Protein laboratories ask us for a single-use centrifugal ultrafiltration tube that concentrates a few millilitres of sample or changes its buffer, holding back molecules above 30 kDa.
We already sell them plain conical tubes, and this is to be spun in the same rotors.

1. Volume and cost: 2,000,000 a year, at a factory cost of 0.90 euro or less, packed. Other cutoffs will follow and should need little new tooling.
2. Sample: 4 mL in every rotor below. Dilute protein should come down to 0.2 mL within 30 minutes.
3. Spin: swinging buckets at 4,000 × g; fixed-angle rotors of 23° to 45° at 7,500 × g, with up to 140 mm radius at the tube's tip. Users put tubes in any way round.
4. Fit: rotor holes and racks for 15 mL conical tubes, 17.2 to 17.5 mm wide and 100 mm deep, with a seat for a 22 mm cone. Racks have a 24 mm pitch. A plain capped tube is 120 mm long and some rotor lids are tight, so stay at that length or state the excess.
5. Forgotten in the centrifuge, the sample must not run dry: 40 to 80 µL must remain.
6. The concentrate is taken out with a common 200 µL pipette tip, 5.1 mm thick at 30 mm from its end, which must reach the lowest point.
7. No sample may reach the filtrate unfiltered. The filtrate must be storable, closed leak-tight, in the vessel that caught it.
8. Users read the remaining sample from 50 to 500 µL and the filtrate from 2 to 4 mL, within 10%.
9. Contact: water buffers, 70% ethanol and 0.5 M sodium hydroxide, at 4 to 30 °C. No glue or metal may touch the liquid.
10. A gloved hand closes it with 0.6 N·m or less.

The maker is a laboratory plastics firm with clean-room injection, insert and blow moulding, extrusion, thermoforming, welding, heat sealing, die cutting, printing and automatic assembly. It buys resins, films, foams, membranes and small metal parts.

# The design

**What the spin does to 4 mL**

The 45° rotor at 7,500 × g sets the pressure. With the tip at 140 mm radius, ω² is 7,500 × 9.81 / 0.14 = 525,000 s⁻². If the sample's floor lies 50 mm above the tip and its surface 108 mm, their radii are 105 and 64 mm. The pressure at the floor is ½ρω²(0.105² − 0.064²), about 18 bar.

Sample and holder weigh about 9.1 g. At full radius they pull 0.0091 × 9.81 × 7,500 × sin 45° = 473 N along the tube. Their centre lies further in, so the real pull is nearer 260 N, but I check the hanging parts at 473 N too. A 23° rotor pulls mostly sideways, with 0.0091 × 9.81 × 7,500 × cos 23° = 616 N at full radius and about 470 N at their centre's.

**Where the membrane goes**

A flat disc across the tube is the simplest filter. The bore is about 14 mm there, so even a full disc gives only 1.5 cm², and the spin packs retained protein onto it. One upright membrane 6 mm wide would need 50 mm of height for 3 cm².

I choose two upright membranes facing each other in a narrow V, each 6 × 25 mm active and leaning 3° from the axis. That gives 3.0 cm² in half the height, and in a swinging bucket the force runs almost along the surface and sweeps protein down. Removing 3.8 mL in half an hour then asks for 2.5 mL/cm² per hour.

**An insert that hangs from the rim**

The filtrate must be stored where it is caught, so the filter has to lift out. It is an insert 76.4 mm long: a round reservoir above, the wedge below, and a flange 17.2 mm wide resting on the tube's rim.

The length follows from tilted liquid. Four millilitres of filtrate stand 40 mm up the tube. In a 45° rotor the surface climbs another 7 mm at the wall, so the insert ends at 48.1 mm. At smaller rotor angles the filtrate may touch the wedge's end but stays below the drains. Insert, squeezed liner and cap roof then bring the total to 127 mm.

**A slot the pipette can empty**

The slot is 2.5 mm wide just above its rounded floor and opens to 5.5 mm at 30 mm height, which passes the 5.1 mm tip. The active membranes stop 2.8 mm above the floor. The closed pocket below, 8 mm long with rounded ends, holds about 50 µL that has no way out in a swinging bucket; tilted rotors drain part of it (point 5).

**Carrying 18 bar behind a thin film**

The membrane is 0.2 mm thick and needs support that still drains. With grooves in the insert's own slot wall, the membrane would have to be sealed down inside a slot a few millimetres wide, so each membrane gets its own panel. Seven grooves 0.3 mm deep lead to a gutter and four drains, and the ribs between them carry the film.

Taken as a strip 8 mm wide under 18 bar, a panel 3 mm thick, less its grooves, sees about 12 MPa. A 1.5 mm panel would see 60 MPa, twice the yield of about 30 MPa of the clear styrene-butadiene polystyrene used here. The wedge's frame has 2.2 mm walls and a 1.8 mm floor. The reservoir sees about 8 bar, and its 1.2 mm wall carries 4 MPa in hoop.

In a fixed-angle rotor the wedge bends towards the tube's wall, which lies 1.9 mm behind the middle of a panel's back. A rib on each panel cuts that gap to 0.2 to 0.3 mm, so the wall props the wedge when a panel faces outward.

**Resins that stay clear in alkali**

Users must see the sample through two walls. Polycarbonate is clear and strong, but sodium hydroxide attacks it. Cyclic olefin copolymer would serve, but the cost aim decides for medical polystyrene in body and panels. One resin for both lets them fuse.

The tube is medical polypropylene, which is tougher in a rotor. Its rim carries 473 N on about 28 mm², or 17 MPa. The cap is HDPE.

**Sealing without glue**

Each membrane is heat sealed to its panel round a 1 mm border. The panels could be welded into a finished body, but that adds two long seams to make and test. I mould the body round both panels instead. Its frame laps over each panel's lip, so pressure pushes the panel into its seat.

**One cap for two heights**

A 1 mm polyethylene foam liner clamps the flange, squeezed by 0.3 mm. With the insert out, the cap screws 2.4 mm further down and seals on the bare rim, with 0.5 mm of its thread to spare. A solid lip in the cap would have to fit both mouths; a flat foam disc does so without change.

Filtrate pushes air out of the tube while the sample's place must fill with air. A groove across the flange's top lets air in, and a scallop under its opposite side lets air out. The groove is 0.5 mm deep, so the liner cannot fill it.

The flange is no wider because the cap's thread crests, at 17.5 mm, must pass it. The cap is 22.7 mm wide, which leaves 1.3 mm between neighbours in a rack.

**How two million are made**

Tube, cap, panels and body are injection moulded. The tube has a long core with 0.5° of draft a side, jaws for the thread and a small slide for its scale. The cap's core unscrews. The panel parts at its flat sealing face. The body forms between two jaws that hold the panels, on a core that draws out through its mouth, so its inside tapers towards the tip. Liners are die cut. The membrane is bought cut to 8 × 27 mm, and only it changes for another cutoff.

Assembly runs in this order:
1. Seal a membrane to each panel.
2. Lay two panels in the jaws and mould the body round them.
3. Test each insert with air.
4. Press the liner into the cap.
5. Drop the insert into the tube and screw on the cap.

**Check against the brief**

The model that follows does not yet have the thicker shoulder and the reshaped pocket asked for in points 3 and 5. Both hold up its release. It also lacks the fill line of point 7, the figures of point 8 and the grip on the flange's edge described at the end.

1. Cost: not costed; parts, assembly and packing must be added up against the 0.90 euro before release. Polystyrene, moulding the body round the panels, and moulds shared by all cutoffs serve it.
2. Sample: 4 mL fits in every rotor, met. Four millilitres stand about 60 mm up the insert. At 23° they climb 6.2 / tan 23° = 15 mm more, to 75 mm, and the air groove's bottom lies above that, at 76.4 − 0.5 = 75.9 mm. An insert 3 mm shorter would save as much length, but its limit at 23° would be about 3.7 mL. The 30 minutes are to be tested.
3. Spin: missed by estimate at 23° with the panels sideways; the rest is to be tested. The flange's root is estimated to peak at 21 MPa under 260 N, and at 39 MPa, above yield, if the full 473 N acted, which would take a centre as far out as the tip. With the panels sideways the ribs do not help, and the shoulder is estimated at 34 MPa in a 23° rotor, above the resin's yield of about 30 MPa. The shoulder must be thickened until it stays clear of yield whichever way the tube is put in; its wall has to be worked out. If it takes more than 0.1 mL of room from the sample, the mouth must rise above its 76.4 mm. The slot's corners come close to yield at twice working pressure.
4. Fit: the barrel is 16.9 mm at most and enters the narrowest hole, of 17.2 mm; met. The rack pitch of 24 mm is met by the 22.7 mm cap. Length is 127 − 120 = 7 mm over a plain tube's, and the changes in points 3 and 5 may add to it. The brief allows an excess that is stated, but some lids are tight, so each rotor's lid must be checked at the final length.
5. Dead stop: about 50 µL in a swinging bucket, met. Missed in fixed-angle rotors: at 45° the surface drops 2.5 mm across the slot, and about half remains, or some 15 µL with the panels sideways. At 23° still less remains. The pocket must be reshaped, if need be with the slot and membranes above it, until 40 to 80 µL stays at every angle, whichever way the tube is put in, and the pipette tip still reaches the lowest point. This may cost length.
6. Pipette tip: met, with 0.4 mm to spare at 30 mm.
7. Filtrate: the air test looks for unfiltered leaks; under 18 bar they are to be tested. Filled beyond 4.1 mL in a 23° rotor, sample can escape through the air groove, so the insert needs a fill line at 4 mL, which the model lacks. The seal on the bare tube is to be tested. With the insert in, the device is vented and must stay upright.
8. Scales: ticks at 50, 100, 250 and 500 µL, and at 2 to 4 mL by 0.5 mL. They are still bare: figures must be moulded or printed beside them. Accuracy is to be tested on mouldings.
9. Contact: no glue or metal is wetted, met. Polystyrene under stress in ethanol, and the cellulose membrane and its seal in 0.5 M sodium hydroxide, are to be tested at 4 and 30 °C.
10. Closing torque: estimated at 0.4 N·m, to be tested.

One more weak spot: the flange is 0.1 mm narrower than the neck under it, so gloved fingers or a gripper will find it hard to pinch. Its edge must get a groove or fine ribs, cut into the 17.2 mm, and be tried with gloves.

design.py (build123d, millimetres) builds the pieces and their assembly, and ends with product, the parts list, where each made piece names the folder of its shop programs. Its other words: bodies: what moves as one, the first standing still; joins: how the copies of a body hold; joints: a tree, each at 0 in the pose drawn; after: joints that move first; holds_by: the pair that keeps a setting, or hand, or load; lifts_off: kept on by its weight, or free to be pulled out; stops: copies that meet at the end of a range; order: each copy with the way it comes from, and how far; show: about six seconds of the product at work; stands: false if it is held, hung or bolted down; comes_out: pulls right out; tube: a soft hose that may be pinched shut; carries: the load of its use; yearly: how many are made in a year; spec: the ratings, loads, sizes and flows of such a product.

FILE: design.py
"""Centrifugal ultrafiltration tube, 4 mL, 30 kDa: a filter insert hangs in a conical tube under a screw cap."""

from math import atan, cos, degrees, radians, sin, tan

from build123d import *


LENGTH = 127
ROOT_R = 0.3  # loaded inside corners
MOUTH_LEAD, MOUTH_FLARE = 1.5, 0.2  # length of both lead-ins, and flare of the insert's
MARK_H, MARK_DEPTH = 0.45, 0.15  # ticks of both scales

# Cap and liner
CAP_D, CAP_TOP_D, CAP_H, CAP_EDGE_R = 22.7, 22, 11, 1
CAP_RIM_H = 1.2  # plain band under the grip
FLUTES, FLUTE_R, FLUTE_DEPTH = 72, 0.5, 0.12  # fine ribs of the grip
ROOF, CAP_MOUTH_D, CAP_MOUTH_H = 1.8, 19.7, 0.5
THREAD_D, PITCH, TURNS = 18.9, 2, 2.5  # round form 0.7 deep, right hand, one start; the cap's crests clear the flange
THREAD_SPARE = 0.5  # of the cap's thread is still free when the liner is tight on the bare tube
LINER_D, LINER_T, LINER_SQUEEZE = 18.6, 1, 0.3  # clamps the insert's flange, or seals the bare tube
WELL_D = 18.3  # under the roof: the liner is pressed in, behind the thread's last crest

# Tube: barrel and cone are those of the standard 15 mL conical tube, for a rotor hole of 17.2 to 17.5
BARREL_D, BARREL_LOW_D, CONE_L, TIP_D, TIP_R, KNEE_R = 16.9, 15.7, 22, 5.6, 1.2, 10
NECK_D, NECK_L = 17.3, 6  # the thread's root
BORE_D, BORE_DRAFT, BORE_CONE_L, BORE_TIP_D, TUBE_FLOOR = 15.25, 0.5, 22.5, 3.7, 1.2
FILTRATE_MARKS = (27, 30.3, 33.5, 36.8, 40)  # 2 to 4 mL by 0.5 mL
FILTRATE_MARK_ARC, TUBE_TURN = 80, 40

# Insert: its panels face X, its scale faces -Y
INSERT_L, INSERT_TURN = 76.4, 45  # long enough for 4 mL in a 23 degree rotor
FLANGE_D, FLANGE_T = 17.2, 2.4
BLEND_W = 0.6  # the flange's root is a quarter ellipse, as long as the tube's lead-in and a little wider
RESERVOIR_D, RESERVOIR_LOW_D = 14.9, 14.2
# With the insert in, the device breathes round the flange, and is kept upright
INLET_R = 0.5  # groove across the flange's top, deeper than the liner sinks: air follows the sample down
OUTLET_R, OUTLET_DEPTH = 1, 0.4  # scallop in its underside, opposite: air leaves the tube over the rim
WEDGE_L, WEDGE_EDGE_R, WEDGE_TIP_R, SHOULDER_ANGLE = 31.5, 3.2, 4, 35
FUNNEL_Z, FUNNEL_ANGLE, FUNNEL_R = WEDGE_L + 0.3, 25, 2  # the shoulder's inside
LEAN = 3  # of the membranes
SIDE_DRAFT = 0.5  # of the narrow sides
WALL, FRAME_WALL, FLOOR = 1.2, 2.2, 1.8  # the reservoir; the wedge and its floor, which bear the spin's pressure
SLOT_GAP, SLOT_W, SLOT_END_R = 2.4, 8, 1.7  # at the floor, which a stout 200 uL tip reaches
SLOT_R = 1  # the slot's round corners lap over the membranes' long borders
SAMPLE_MARKS = (4.6, 6.9, 12.8, 20.6)  # 50, 100, 250 and 500 uL

# Panels and membranes
MEMBRANE_T, ACTIVE_W, ACTIVE_L, SEAL_W = 0.2, 6, 25, 1  # 3 cm2 in all, inside a heat-sealed border
PANEL_T, CROWN_R, PANEL_R, PANEL_DRAFT = 3, 10, 1.2, 3  # thickest along its middle, where it bends most
LIP_T, SIDE_LAP, END_LAP = 1, 0.8, 0.4
RIB_L, RIB_W, RIB_H, RIB_Y = 16, 1.5, 1.55, 3  # on the panel's back: in a fixed-angle rotor it bears on the tube's wall
RIB_LEAN, RIB_DRAFT = 0.8, 5  # its crest against the axis, and its sides
PAD_D, PAD_H, PAD_Y = 1.5, 1.5, -10  # carries the gate, well inside the rib's crest
GROOVES, GROOVE_W, GROOVE_DEPTH, GROOVE_DRAFT, GUTTER_W = 7, 0.55, 0.3, 10, 0.7  # underdrain
DRAINS, DRAIN_D, DRAIN_PITCH, DRAIN_DRAFT = 4, 0.5, 1.5, 5

# Sizes that follow from these
CAP_Z = LENGTH - CAP_H
LINER_Z = LENGTH - ROOF - LINER_T
INSERT_Z = LINER_Z + LINER_SQUEEZE - INSERT_L
FLANGE_Z = INSERT_L - FLANGE_T
BLEND_Z = FLANGE_Z - MOUTH_LEAD
MOUTH_D = RESERVOIR_D + 2 * BLEND_W
TUBE_L = INSERT_Z + FLANGE_Z
NECK_Z = TUBE_L - NECK_L
BORE_LOW_D = BORE_D - 2 * (TUBE_L - MOUTH_LEAD - BORE_CONE_L) * tan(radians(BORE_DRAFT))
THREAD_Z = CAP_Z + CAP_MOUTH_H
THREAD_TOP = THREAD_Z + TURNS * PITCH
CAP_THREAD_TOP = THREAD_TOP - CAP_Z + FLANGE_T + THREAD_SPARE  # without the insert the cap goes down by the flange's thickness
PANEL_W, PANEL_L = ACTIVE_W + 2 * SEAL_W, ACTIVE_L + 2 * SEAL_W
GUTTER_Y = (GUTTER_W - ACTIVE_L) / 2
DEAD_STOP = SAMPLE_MARKS[0]  # the active membrane ends at the 50 uL mark, so the sample cannot spin dry; at 45 degrees half stays


def slot_gap(z):
    return SLOT_GAP + 2 * (z - FLOOR) * tan(radians(LEAN))


def slot_width(z):
    return SLOT_W + 2 * (z - FLOOR) * tan(radians(SIDE_DRAFT))


def barrel_radius(z):
    return (BARREL_LOW_D + (BARREL_D - BARREL_LOW_D) * (z - CONE_L) / (NECK_Z - CONE_L)) / 2


def corner(sketch, r, z):
    return sketch.vertices().sort_by_distance((r, z, 0))[0]


# Where membranes and panels lie in the insert: their own z points outward, their y up
SEAT = Pos(slot_gap(DEAD_STOP) / 2, 0, DEAD_STOP) * Rot(Y=LEAN) * Location(Plane.YZ) * Pos(Y=ACTIVE_L / 2)
MEMBRANE_SEATS = [Rot(Z=side) * SEAT for side in (0, 180)]
PANEL_SEATS = [seat * Pos(Z=MEMBRANE_T) for seat in MEMBRANE_SEATS]


def make_tube():
    with BuildPart() as tube:
        with BuildSketch(Plane.XZ) as wall:
            Polygon(
                (0, 0), (TIP_D / 2, 0), (BARREL_LOW_D / 2, CONE_L), (BARREL_D / 2, NECK_Z), (NECK_D / 2, NECK_Z),
                (NECK_D / 2, THREAD_Z), (THREAD_D / 2, THREAD_Z), (THREAD_D / 2, THREAD_TOP), (NECK_D / 2, THREAD_TOP),
                (NECK_D / 2, TUBE_L), (MOUTH_D / 2, TUBE_L), (BORE_D / 2, TUBE_L - MOUTH_LEAD),
                (BORE_LOW_D / 2, BORE_CONE_L), (BORE_TIP_D / 2, TUBE_FLOOR), (0, TUBE_FLOOR), align=None,
            )
            fillet([corner(wall, TIP_D / 2, 0), corner(wall, BORE_TIP_D / 2, TUBE_FLOOR)], TIP_R)
            fillet([corner(wall, BARREL_LOW_D / 2, CONE_L), corner(wall, BORE_LOW_D / 2, BORE_CONE_L)], KNEE_R)
        revolve(axis=Axis.Z)
        # Filtrate scale, centred on -Y
        with BuildSketch(Plane.XZ.rotated((0, 0, -90 - FILTRATE_MARK_ARC / 2))):
            with Locations([(barrel_radius(z), z) for z in FILTRATE_MARKS]):
                Rectangle(2 * MARK_DEPTH, MARK_H)
        revolve(axis=Axis.Z, revolution_arc=FILTRATE_MARK_ARC, mode=Mode.SUBTRACT)
    return tube.part


def make_cap():
    draft = degrees(atan((CAP_D - CAP_TOP_D) / 2 / CAP_H))
    ceiling = CAP_H - ROOF
    with BuildPart() as cap:
        with BuildSketch(Plane.XZ) as wall:
            Polygon(
                (CAP_MOUTH_D / 2, 0), (CAP_D / 2, 0), (CAP_TOP_D / 2, CAP_H), (0, CAP_H), (0, ceiling),
                (WELL_D / 2, ceiling), (WELL_D / 2, CAP_THREAD_TOP), (THREAD_D / 2, CAP_THREAD_TOP),
                (THREAD_D / 2, CAP_MOUTH_H), align=None,
            )
            fillet(corner(wall, CAP_TOP_D / 2, CAP_H), CAP_EDGE_R)
            fillet(corner(wall, WELL_D / 2, ceiling), ROOT_R)
        revolve(axis=Axis.Z)
        # Grip
        with PolarLocations(CAP_D / 2 + FLUTE_R - FLUTE_DEPTH, FLUTES):
            with Locations(Rot(Y=-draft) * Pos(Z=CAP_RIM_H + CAP_H / 2)):
                Cylinder(FLUTE_R, CAP_H, mode=Mode.SUBTRACT)
    return cap.part


def make_liner():
    with BuildPart() as liner:
        with BuildSketch():
            Circle(LINER_D / 2)
        extrude(amount=LINER_T)
    return liner.part


def make_membrane():
    with BuildPart() as membrane:
        with BuildSketch():
            RectangleRounded(PANEL_W, PANEL_L, PANEL_R)
        extrude(amount=MEMBRANE_T)
    return membrane.part


def panel_blank():
    """A plate with a lip all round, which the insert's frame laps over. Its crowned back stands proud of the frame."""
    with BuildPart() as blank:
        with BuildSketch():
            RectangleRounded(PANEL_W, PANEL_L, PANEL_R)
        extrude(amount=LIP_T, taper=PANEL_DRAFT)
        with BuildSketch(Plane.XY.offset(LIP_T)):
            RectangleRounded(PANEL_W - 2 * SIDE_LAP, PANEL_L - 2 * END_LAP, PANEL_R - END_LAP)
        extrude(amount=PANEL_T, taper=PANEL_DRAFT)
        step = blank.faces().filter_by(Plane.XY).sort_by(Axis.Z)[1]
        fillet(step.inner_wires()[0].edges(), ROOT_R)
        # Crown
        with BuildSketch(Plane.XZ):
            with Locations((0, PANEL_T - CROWN_R)):
                Circle(CROWN_R)
        extrude(amount=PANEL_L, both=True, mode=Mode.INTERSECT)
        # Rib: its crest lies flat on the tube's bore once the wedge has bent over
        with BuildSketch(Pos(0, RIB_Y, PANEL_T + RIB_H) * Rot(X=RIB_LEAN - LEAN)):
            SlotOverall(RIB_L, RIB_W, rotation=90)
        extrude(amount=-PANEL_T, taper=-RIB_DRAFT)
        # Pad for the gate
        with BuildSketch(Pos(0, PAD_Y, PANEL_T + PAD_H)):
            Circle(PAD_D / 2)
        extrude(amount=-PANEL_T, taper=-RIB_DRAFT)
        crown = blank.faces().filter_by(GeomType.CYLINDER).sort_by(SortBy.AREA)[-1]
        fillet(crown.inner_wires().edges(), ROOT_R)
    return blank.part


def underdrain():
    """Lengthwise grooves that end in a gutter. The ribs between them carry the membrane."""
    with BuildPart() as grooves:
        with BuildSketch():
            with GridLocations((ACTIVE_W - GROOVE_W) / (GROOVES - 1), 0, GROOVES, 1):
                Rectangle(GROOVE_W, ACTIVE_L)
            with Locations((0, GUTTER_Y)):
                Rectangle(ACTIVE_W, GUTTER_W)
        extrude(amount=GROOVE_DEPTH, taper=GROOVE_DRAFT)
    return grooves.part


def make_panel():
    with BuildPart() as panel:
        add(panel_blank())
        add(underdrain(), mode=Mode.SUBTRACT)
        # Drains
        with BuildSketch(Plane.XY.offset(GROOVE_DEPTH)):
            with Locations((0, GUTTER_Y)), GridLocations(DRAIN_PITCH, 0, DRAINS, 1):
                Circle(DRAIN_D / 2)
        extrude(amount=PANEL_T, taper=-DRAIN_DRAFT, mode=Mode.SUBTRACT)
    return panel.part


def vessel(bottom, top, wall, tip_r, edge_r, shoulder, cup):
    """The insert's inside or outside: a wedge, a wall's thickness round the slot, whose shoulder opens into a round cup."""
    on_base = (Align.CENTER, Align.MIN)
    with BuildPart() as shape:
        # Wedge
        with BuildSketch(Plane.YZ.shift_origin((0, 0, bottom))) as broad:
            Trapezoid(slot_width(top) + 2 * wall, top - bottom, 90 + SIDE_DRAFT, align=on_base)
            fillet(broad.vertices().group_by(Axis.Y)[0], tip_r)
        extrude(amount=FLANGE_D, both=True)
        with BuildSketch(Plane.XZ.shift_origin((0, 0, bottom))):
            Trapezoid(slot_gap(top) + 2 * wall, top - bottom, 90 + LEAN, align=on_base)
        extrude(amount=FLANGE_D, both=True, mode=Mode.INTERSECT)
        upper_edges = shape.faces().sort_by(Axis.Z)[-1].edges()
        fillet((shape.edges() - upper_edges).filter_by(Axis.X, reverse=True), edge_r)
        # Shoulder and cup
        with BuildPart():
            extrude(shape.faces().sort_by(Axis.Z)[-1], INSERT_L - top, taper=-shoulder)
            with BuildSketch(Plane.XZ):
                Polygon((0, top), *cup, (0, INSERT_L), align=None)
            revolve(axis=Axis.Z, mode=Mode.INTERSECT)
    return shape.part


def insert_room():
    """What the sample fills."""
    low, high = RESERVOIR_LOW_D / 2 - WALL, RESERVOIR_D / 2 - WALL
    cup = [(low, FUNNEL_Z), (high, INSERT_L - MOUTH_LEAD), (high + MOUTH_FLARE, INSERT_L)]
    with BuildPart() as room:
        add(vessel(FLOOR, FUNNEL_Z, 0, SLOT_END_R, SLOT_R, FUNNEL_ANGLE, cup))
        # Blend from the funnel into the reservoir
        bore = room.faces().sort_by(SortBy.AREA)[-1]
        fillet(bore.edges().filter_by_position(Axis.Z, FUNNEL_Z, FUNNEL_Z + RESERVOIR_D), FUNNEL_R)
    return room.part


def insert_outside():
    cup = [(RESERVOIR_LOW_D / 2, WEDGE_L), (RESERVOIR_D / 2, BLEND_Z), (RESERVOIR_D / 2, INSERT_L)]
    with BuildPart() as outside:
        add(vessel(0, WEDGE_L, FRAME_WALL, WEDGE_TIP_R, WEDGE_EDGE_R, SHOULDER_ANGLE, cup))
        # Flange
        with BuildSketch(Plane.XZ):
            with BuildLine():
                root = EllipticalCenterArc((MOUTH_D / 2, BLEND_Z), BLEND_W, MOUTH_LEAD, start_angle=90, arc_size=90)
                Polyline(root @ 0, (FLANGE_D / 2, FLANGE_Z), (FLANGE_D / 2, INSERT_L), (0, INSERT_L), (0, BLEND_Z), root @ 1)
            make_face()
        revolve(axis=Axis.Z)
        # Air inlet, above the scale: it lies to the side when a panel faces up in the rotor
        with BuildSketch(Plane.XZ):
            with Locations((0, INSERT_L)):
                Circle(INLET_R)
        extrude(amount=FLANGE_D, mode=Mode.SUBTRACT)
        # Air outlet
        with Locations((0, FLANGE_D / 2, FLANGE_Z + OUTLET_DEPTH - OUTLET_R)):
            Sphere(OUTLET_R, rotation=(0, 90, 0), mode=Mode.SUBTRACT)
        # Sample scale: the ticks run out in the wedge's round edges
        with Locations([(0, -slot_width(z) / 2 - FRAME_WALL, z) for z in SAMPLE_MARKS]):
            Box(FLANGE_D, 2 * MARK_DEPTH, MARK_H, mode=Mode.SUBTRACT)
    return outside.part


def make_insert_body():
    with BuildPart() as body:
        add(insert_outside())
        add(insert_room(), mode=Mode.SUBTRACT)
        # Windows, where it is moulded round membranes and panels
        with Locations(MEMBRANE_SEATS):
            add(make_membrane(), mode=Mode.SUBTRACT)
        with Locations(PANEL_SEATS):
            add(panel_blank(), mode=Mode.SUBTRACT)
    return body.part


HUNG = Pos(Z=INSERT_Z) * Rot(Z=INSERT_TURN)

if __name__ == "__main__":
    panel, membrane = make_panel(), make_membrane()
    assembly = Compound(children=[
        Rot(Z=TUBE_TURN) * make_tube(),  # Tube-1
        HUNG * make_insert_body(),  # Insert body-1
        *[HUNG * seat * panel for seat in PANEL_SEATS],  # Panel
        *[HUNG * seat * membrane for seat in MEMBRANE_SEATS],  # Membrane
        Pos(Z=LINER_Z) * make_liner(),  # Liner-1
        Pos(Z=CAP_Z) * make_cap(),  # Cap-1
    ])

UP, DOWN = [0, 0, 1], [0, 0, -1]
OUTWARD = [[way * cos(radians(INSERT_TURN)), way * sin(radians(INSERT_TURN)), 0] for way in (1, -1)]  # of each panel
NECK_THREAD = {"male": True, "d": THREAD_D, "pitch": PITCH, "from": [0, 0, THREAD_TOP], "to": [0, 0, THREAD_Z]}
CAP_THREAD = {"male": False, "d": THREAD_D, "pitch": PITCH, "from": [0, 0, CAP_MOUTH_H], "to": [0, 0, CAP_THREAD_TOP]}
OPEN, LIFT, HOLE_DEPTH = 360 * TURNS, 78, 100
SEAT_TURN = 360 * LINER_SQUEEZE / PITCH  # from the liner's first touch until the cap is tight
RCF, ROTOR_ANGLE, FULL_KG = 7500, 45, 0.0091  # the hardest rated spin, and a full insert
SPIN_BAR = 18  # at the insert's floor in a rotor of 140 radius; it falls to nothing at the sample's level
# Newtons along the axis, at the rotor's full radius; the insert hangs further in and pulls about 0.6 of this
SPIN_LOAD = round(FULL_KG * 9.81 * RCF * sin(radians(ROTOR_ANGLE)))
ON_CAP = {"grip": "Cap-1", "at": [CAP_D / 2, 0, CAP_Z + CAP_H / 2]}
TURN_CAP = {"joint": "cap", **ON_CAP, "hold": "Tube-1", "by": [["Liner-1", "Insert body-1"], ["Cap-1", "Tube-1"]], "source": "worked"}
MOVE_TUBE = {"mate": "tube 15 hole", **ON_CAP, "by": ["its weight, with 4 mL in it"], "source": "worked"}
MOVE_INSERT = {"joint": "insert.slide", "grip": "Insert body-1", "at": [FLANGE_D / 2, 0, TUBE_L + FLANGE_T / 2], "hold": "Tube-1",
               "by": [["Insert body-1", "Tube-1"]], "source": "worked"}
DIP_TIP = {"at": [0, 0, INSERT_Z + INSERT_L], "hold": "Tube-1", "by": ["the insert's floor, which stops the tip"], "source": "worked"}
TIP_REACH = INSERT_L - FLOOR

product = {
    "name": "Centrifugal ultrafiltration tube, 4 mL, 30 kDa",
    "yearly": 2000000,
    "pieces": {
        "Tube": {"folder": "tube", "material": "PP medical", "finish": "clear", "threads": [NECK_THREAD]},
        "Cap": {"folder": "cap", "material": "HDPE", "finish": "#d7007a plastic", "threads": [CAP_THREAD]},
        "Liner": {"folder": "liner", "material": "foam", "finish": "white plastic"},  # closed-cell polyethylene of 400 kg/m3, about 1.3 MPa as squeezed
        "Insert body": {"folder": "insert_body", "material": "PS medical", "finish": "clear"},
        "Panel": {"folder": "panel", "material": "PS medical", "finish": "clear"},
        "Membrane": {"bought": f"ultrafiltration membrane 30 kDa, die cut {PANEL_W} x {PANEL_L} x {MEMBRANE_T}",
                     "material": "regenerated cellulose", "finish": "white plastic", "grams": 0.03},
    },
    "bodies": {
        "tube": ["Tube-1"],
        "insert": ["Insert body-1", "Panel-1", "Panel-2", "Membrane-1", "Membrane-2"],
        "cap": ["Cap-1", "Liner-1"],
    },
    "joins": [
        *[[f"Membrane-{n}", f"Panel-{n}", "weld"] for n in (1, 2)],  # a heat seal round the border
        *[["Insert body-1", copy, "overmould"] for copy in ("Panel-1", "Panel-2", "Membrane-1", "Membrane-2")],
        ["Liner-1", "Cap-1", "press"],
    ],
    "joints": [
        {"name": "cap", "type": "screw", "on": "tube", "moves": "cap", "at": [0, 0, THREAD_Z], "axis": UP, "pitch": PITCH,
         "range": [0, OPEN], "comes_out": True, "holds_by": ["Liner-1", "Insert body-1"]},
        # The insert comes out only when the unscrewed cap has also been lifted away
        {"name": "insert", "type": "turn-slide", "on": "tube", "moves": "insert", "at": [0, 0, TUBE_L], "axis": UP,
         "range": [0, LIFT], "comes_out": True, "lifts_off": True, "after": {"cap": OPEN}},
    ],
    "stops": [
        {"joint": "cap", "at": 0, "between": ["Liner-1", "Insert body-1"]},
        {"joint": "insert.slide", "at": 0, "between": ["Insert body-1", "Tube-1"]},
    ],
    "order": [
        {"group": "filter 1", "steps": [{"put": ["Panel-1"]}, {"put": ["Membrane-1"], "from": OUTWARD[1], "travel": PANEL_W}]},
        {"group": "filter 2", "steps": [{"put": ["Panel-2"]}, {"put": ["Membrane-2"], "from": OUTWARD[0], "travel": PANEL_W}]},
        {"group": "insert", "steps": [
            {"put": ["@filter 1"]},
            {"put": ["@filter 2"], "from": OUTWARD[1], "travel": PANEL_W},
            {"put": ["Insert body-1"], "from": DOWN, "travel": INSERT_L},
        ]},
        {"group": "closure", "steps": [{"put": ["Cap-1"]}, {"put": ["Liner-1"], "from": DOWN, "travel": CAP_H}]},
        {"put": ["Tube-1"]},
        {"put": ["@insert"], "from": UP, "travel": LIFT},
        {"put": ["@closure"], "from": UP, "travel": CAP_H},  # screwed on
    ],
    "show": [{"move": {"cap": OPEN}, "seconds": 3}, {"move": {"cap": 0}, "seconds": 3}],
    "stands": False,  # a hand, rack or rotor holds it
    "carries": [{"on": ["Insert body-1"], "newtons": SPIN_LOAD}],
    "spec": {
        "size": [CAP_D, CAP_D, LENGTH],
        "grams": 12,
        "mates": [["Tube-1", "tube 15"]],  # barrel and cone; capped, it is 7 longer than a plain tube
        "wetted": ["Insert body-1", "Membrane-1", "Membrane-2", "Panel-1", "Panel-2", "Tube-1", "Liner-1"],
        "meets": ["water", "ethanol"],
        "range_c": [4, 30],
        "rcf": RCF,
        "loads": [{"in": "Insert body-1", "bar": SPIN_BAR}],
        # Sample down to the membranes, filtrate from behind each into the tube, and air round the flange into the insert.
        "flows": [
            {"of": "water", "in": [0, 0, TUBE_L], "out": [0, 0, INSERT_Z + DEAD_STOP]},
            *[{"of": "water", "in": list((HUNG * seat * Pos(Z=GROOVE_DEPTH / 2)).position), "out": [0, 0, CONE_L]} for seat in PANEL_SEATS],
            {"of": "air", "in": [0, 0, INSERT_Z - 2], "out": [0, 0, TUBE_L]},
        ],
        "acts": [
            {"act": "screw cap open", **TURN_CAP, "from": 0, "to": OPEN, "curve": [[0, 200], [SEAT_TURN / 2, 100], [SEAT_TURN, 1], [OPEN, 1]]},
            {"act": "fill by pipette", "mate": "tip 1000", **DIP_TIP, "by": ["nothing: the tip hangs free"], "from": 0, "to": 30, "curve": [[0, 0], [30, 0]]},
            {"act": "screw cap close", **TURN_CAP, "from": OPEN, "to": 0, "curve": [[OPEN, 1], [SEAT_TURN, 1], [SEAT_TURN / 2, 200], [0, 400]]},
            {"act": "tube into hole", **MOVE_TUBE, "from": HOLE_DEPTH, "to": 0, "curve": [[HOLE_DEPTH, -0.15], [0, -0.15]]},
            {"act": "tube from hole", **MOVE_TUBE, "from": 0, "to": HOLE_DEPTH, "curve": [[0, 0.15], [HOLE_DEPTH, 0.15]]},
            {"act": "recover concentrate", "mate": "tip 200", **DIP_TIP, "from": 0, "to": TIP_REACH, "curve": [[0, 0], [TIP_REACH - 0.5, 0], [TIP_REACH, 0.5]]},
            {"act": "lift insert", **MOVE_INSERT, "from": 0, "to": LIFT, "curve": [[0, 0.05], [LIFT, 0.05]]},
            {"act": "seat insert", **MOVE_INSERT, "from": LIFT, "to": 0, "curve": [[LIFT, -0.05], [0, -0.05]]},
        ],
    },
}
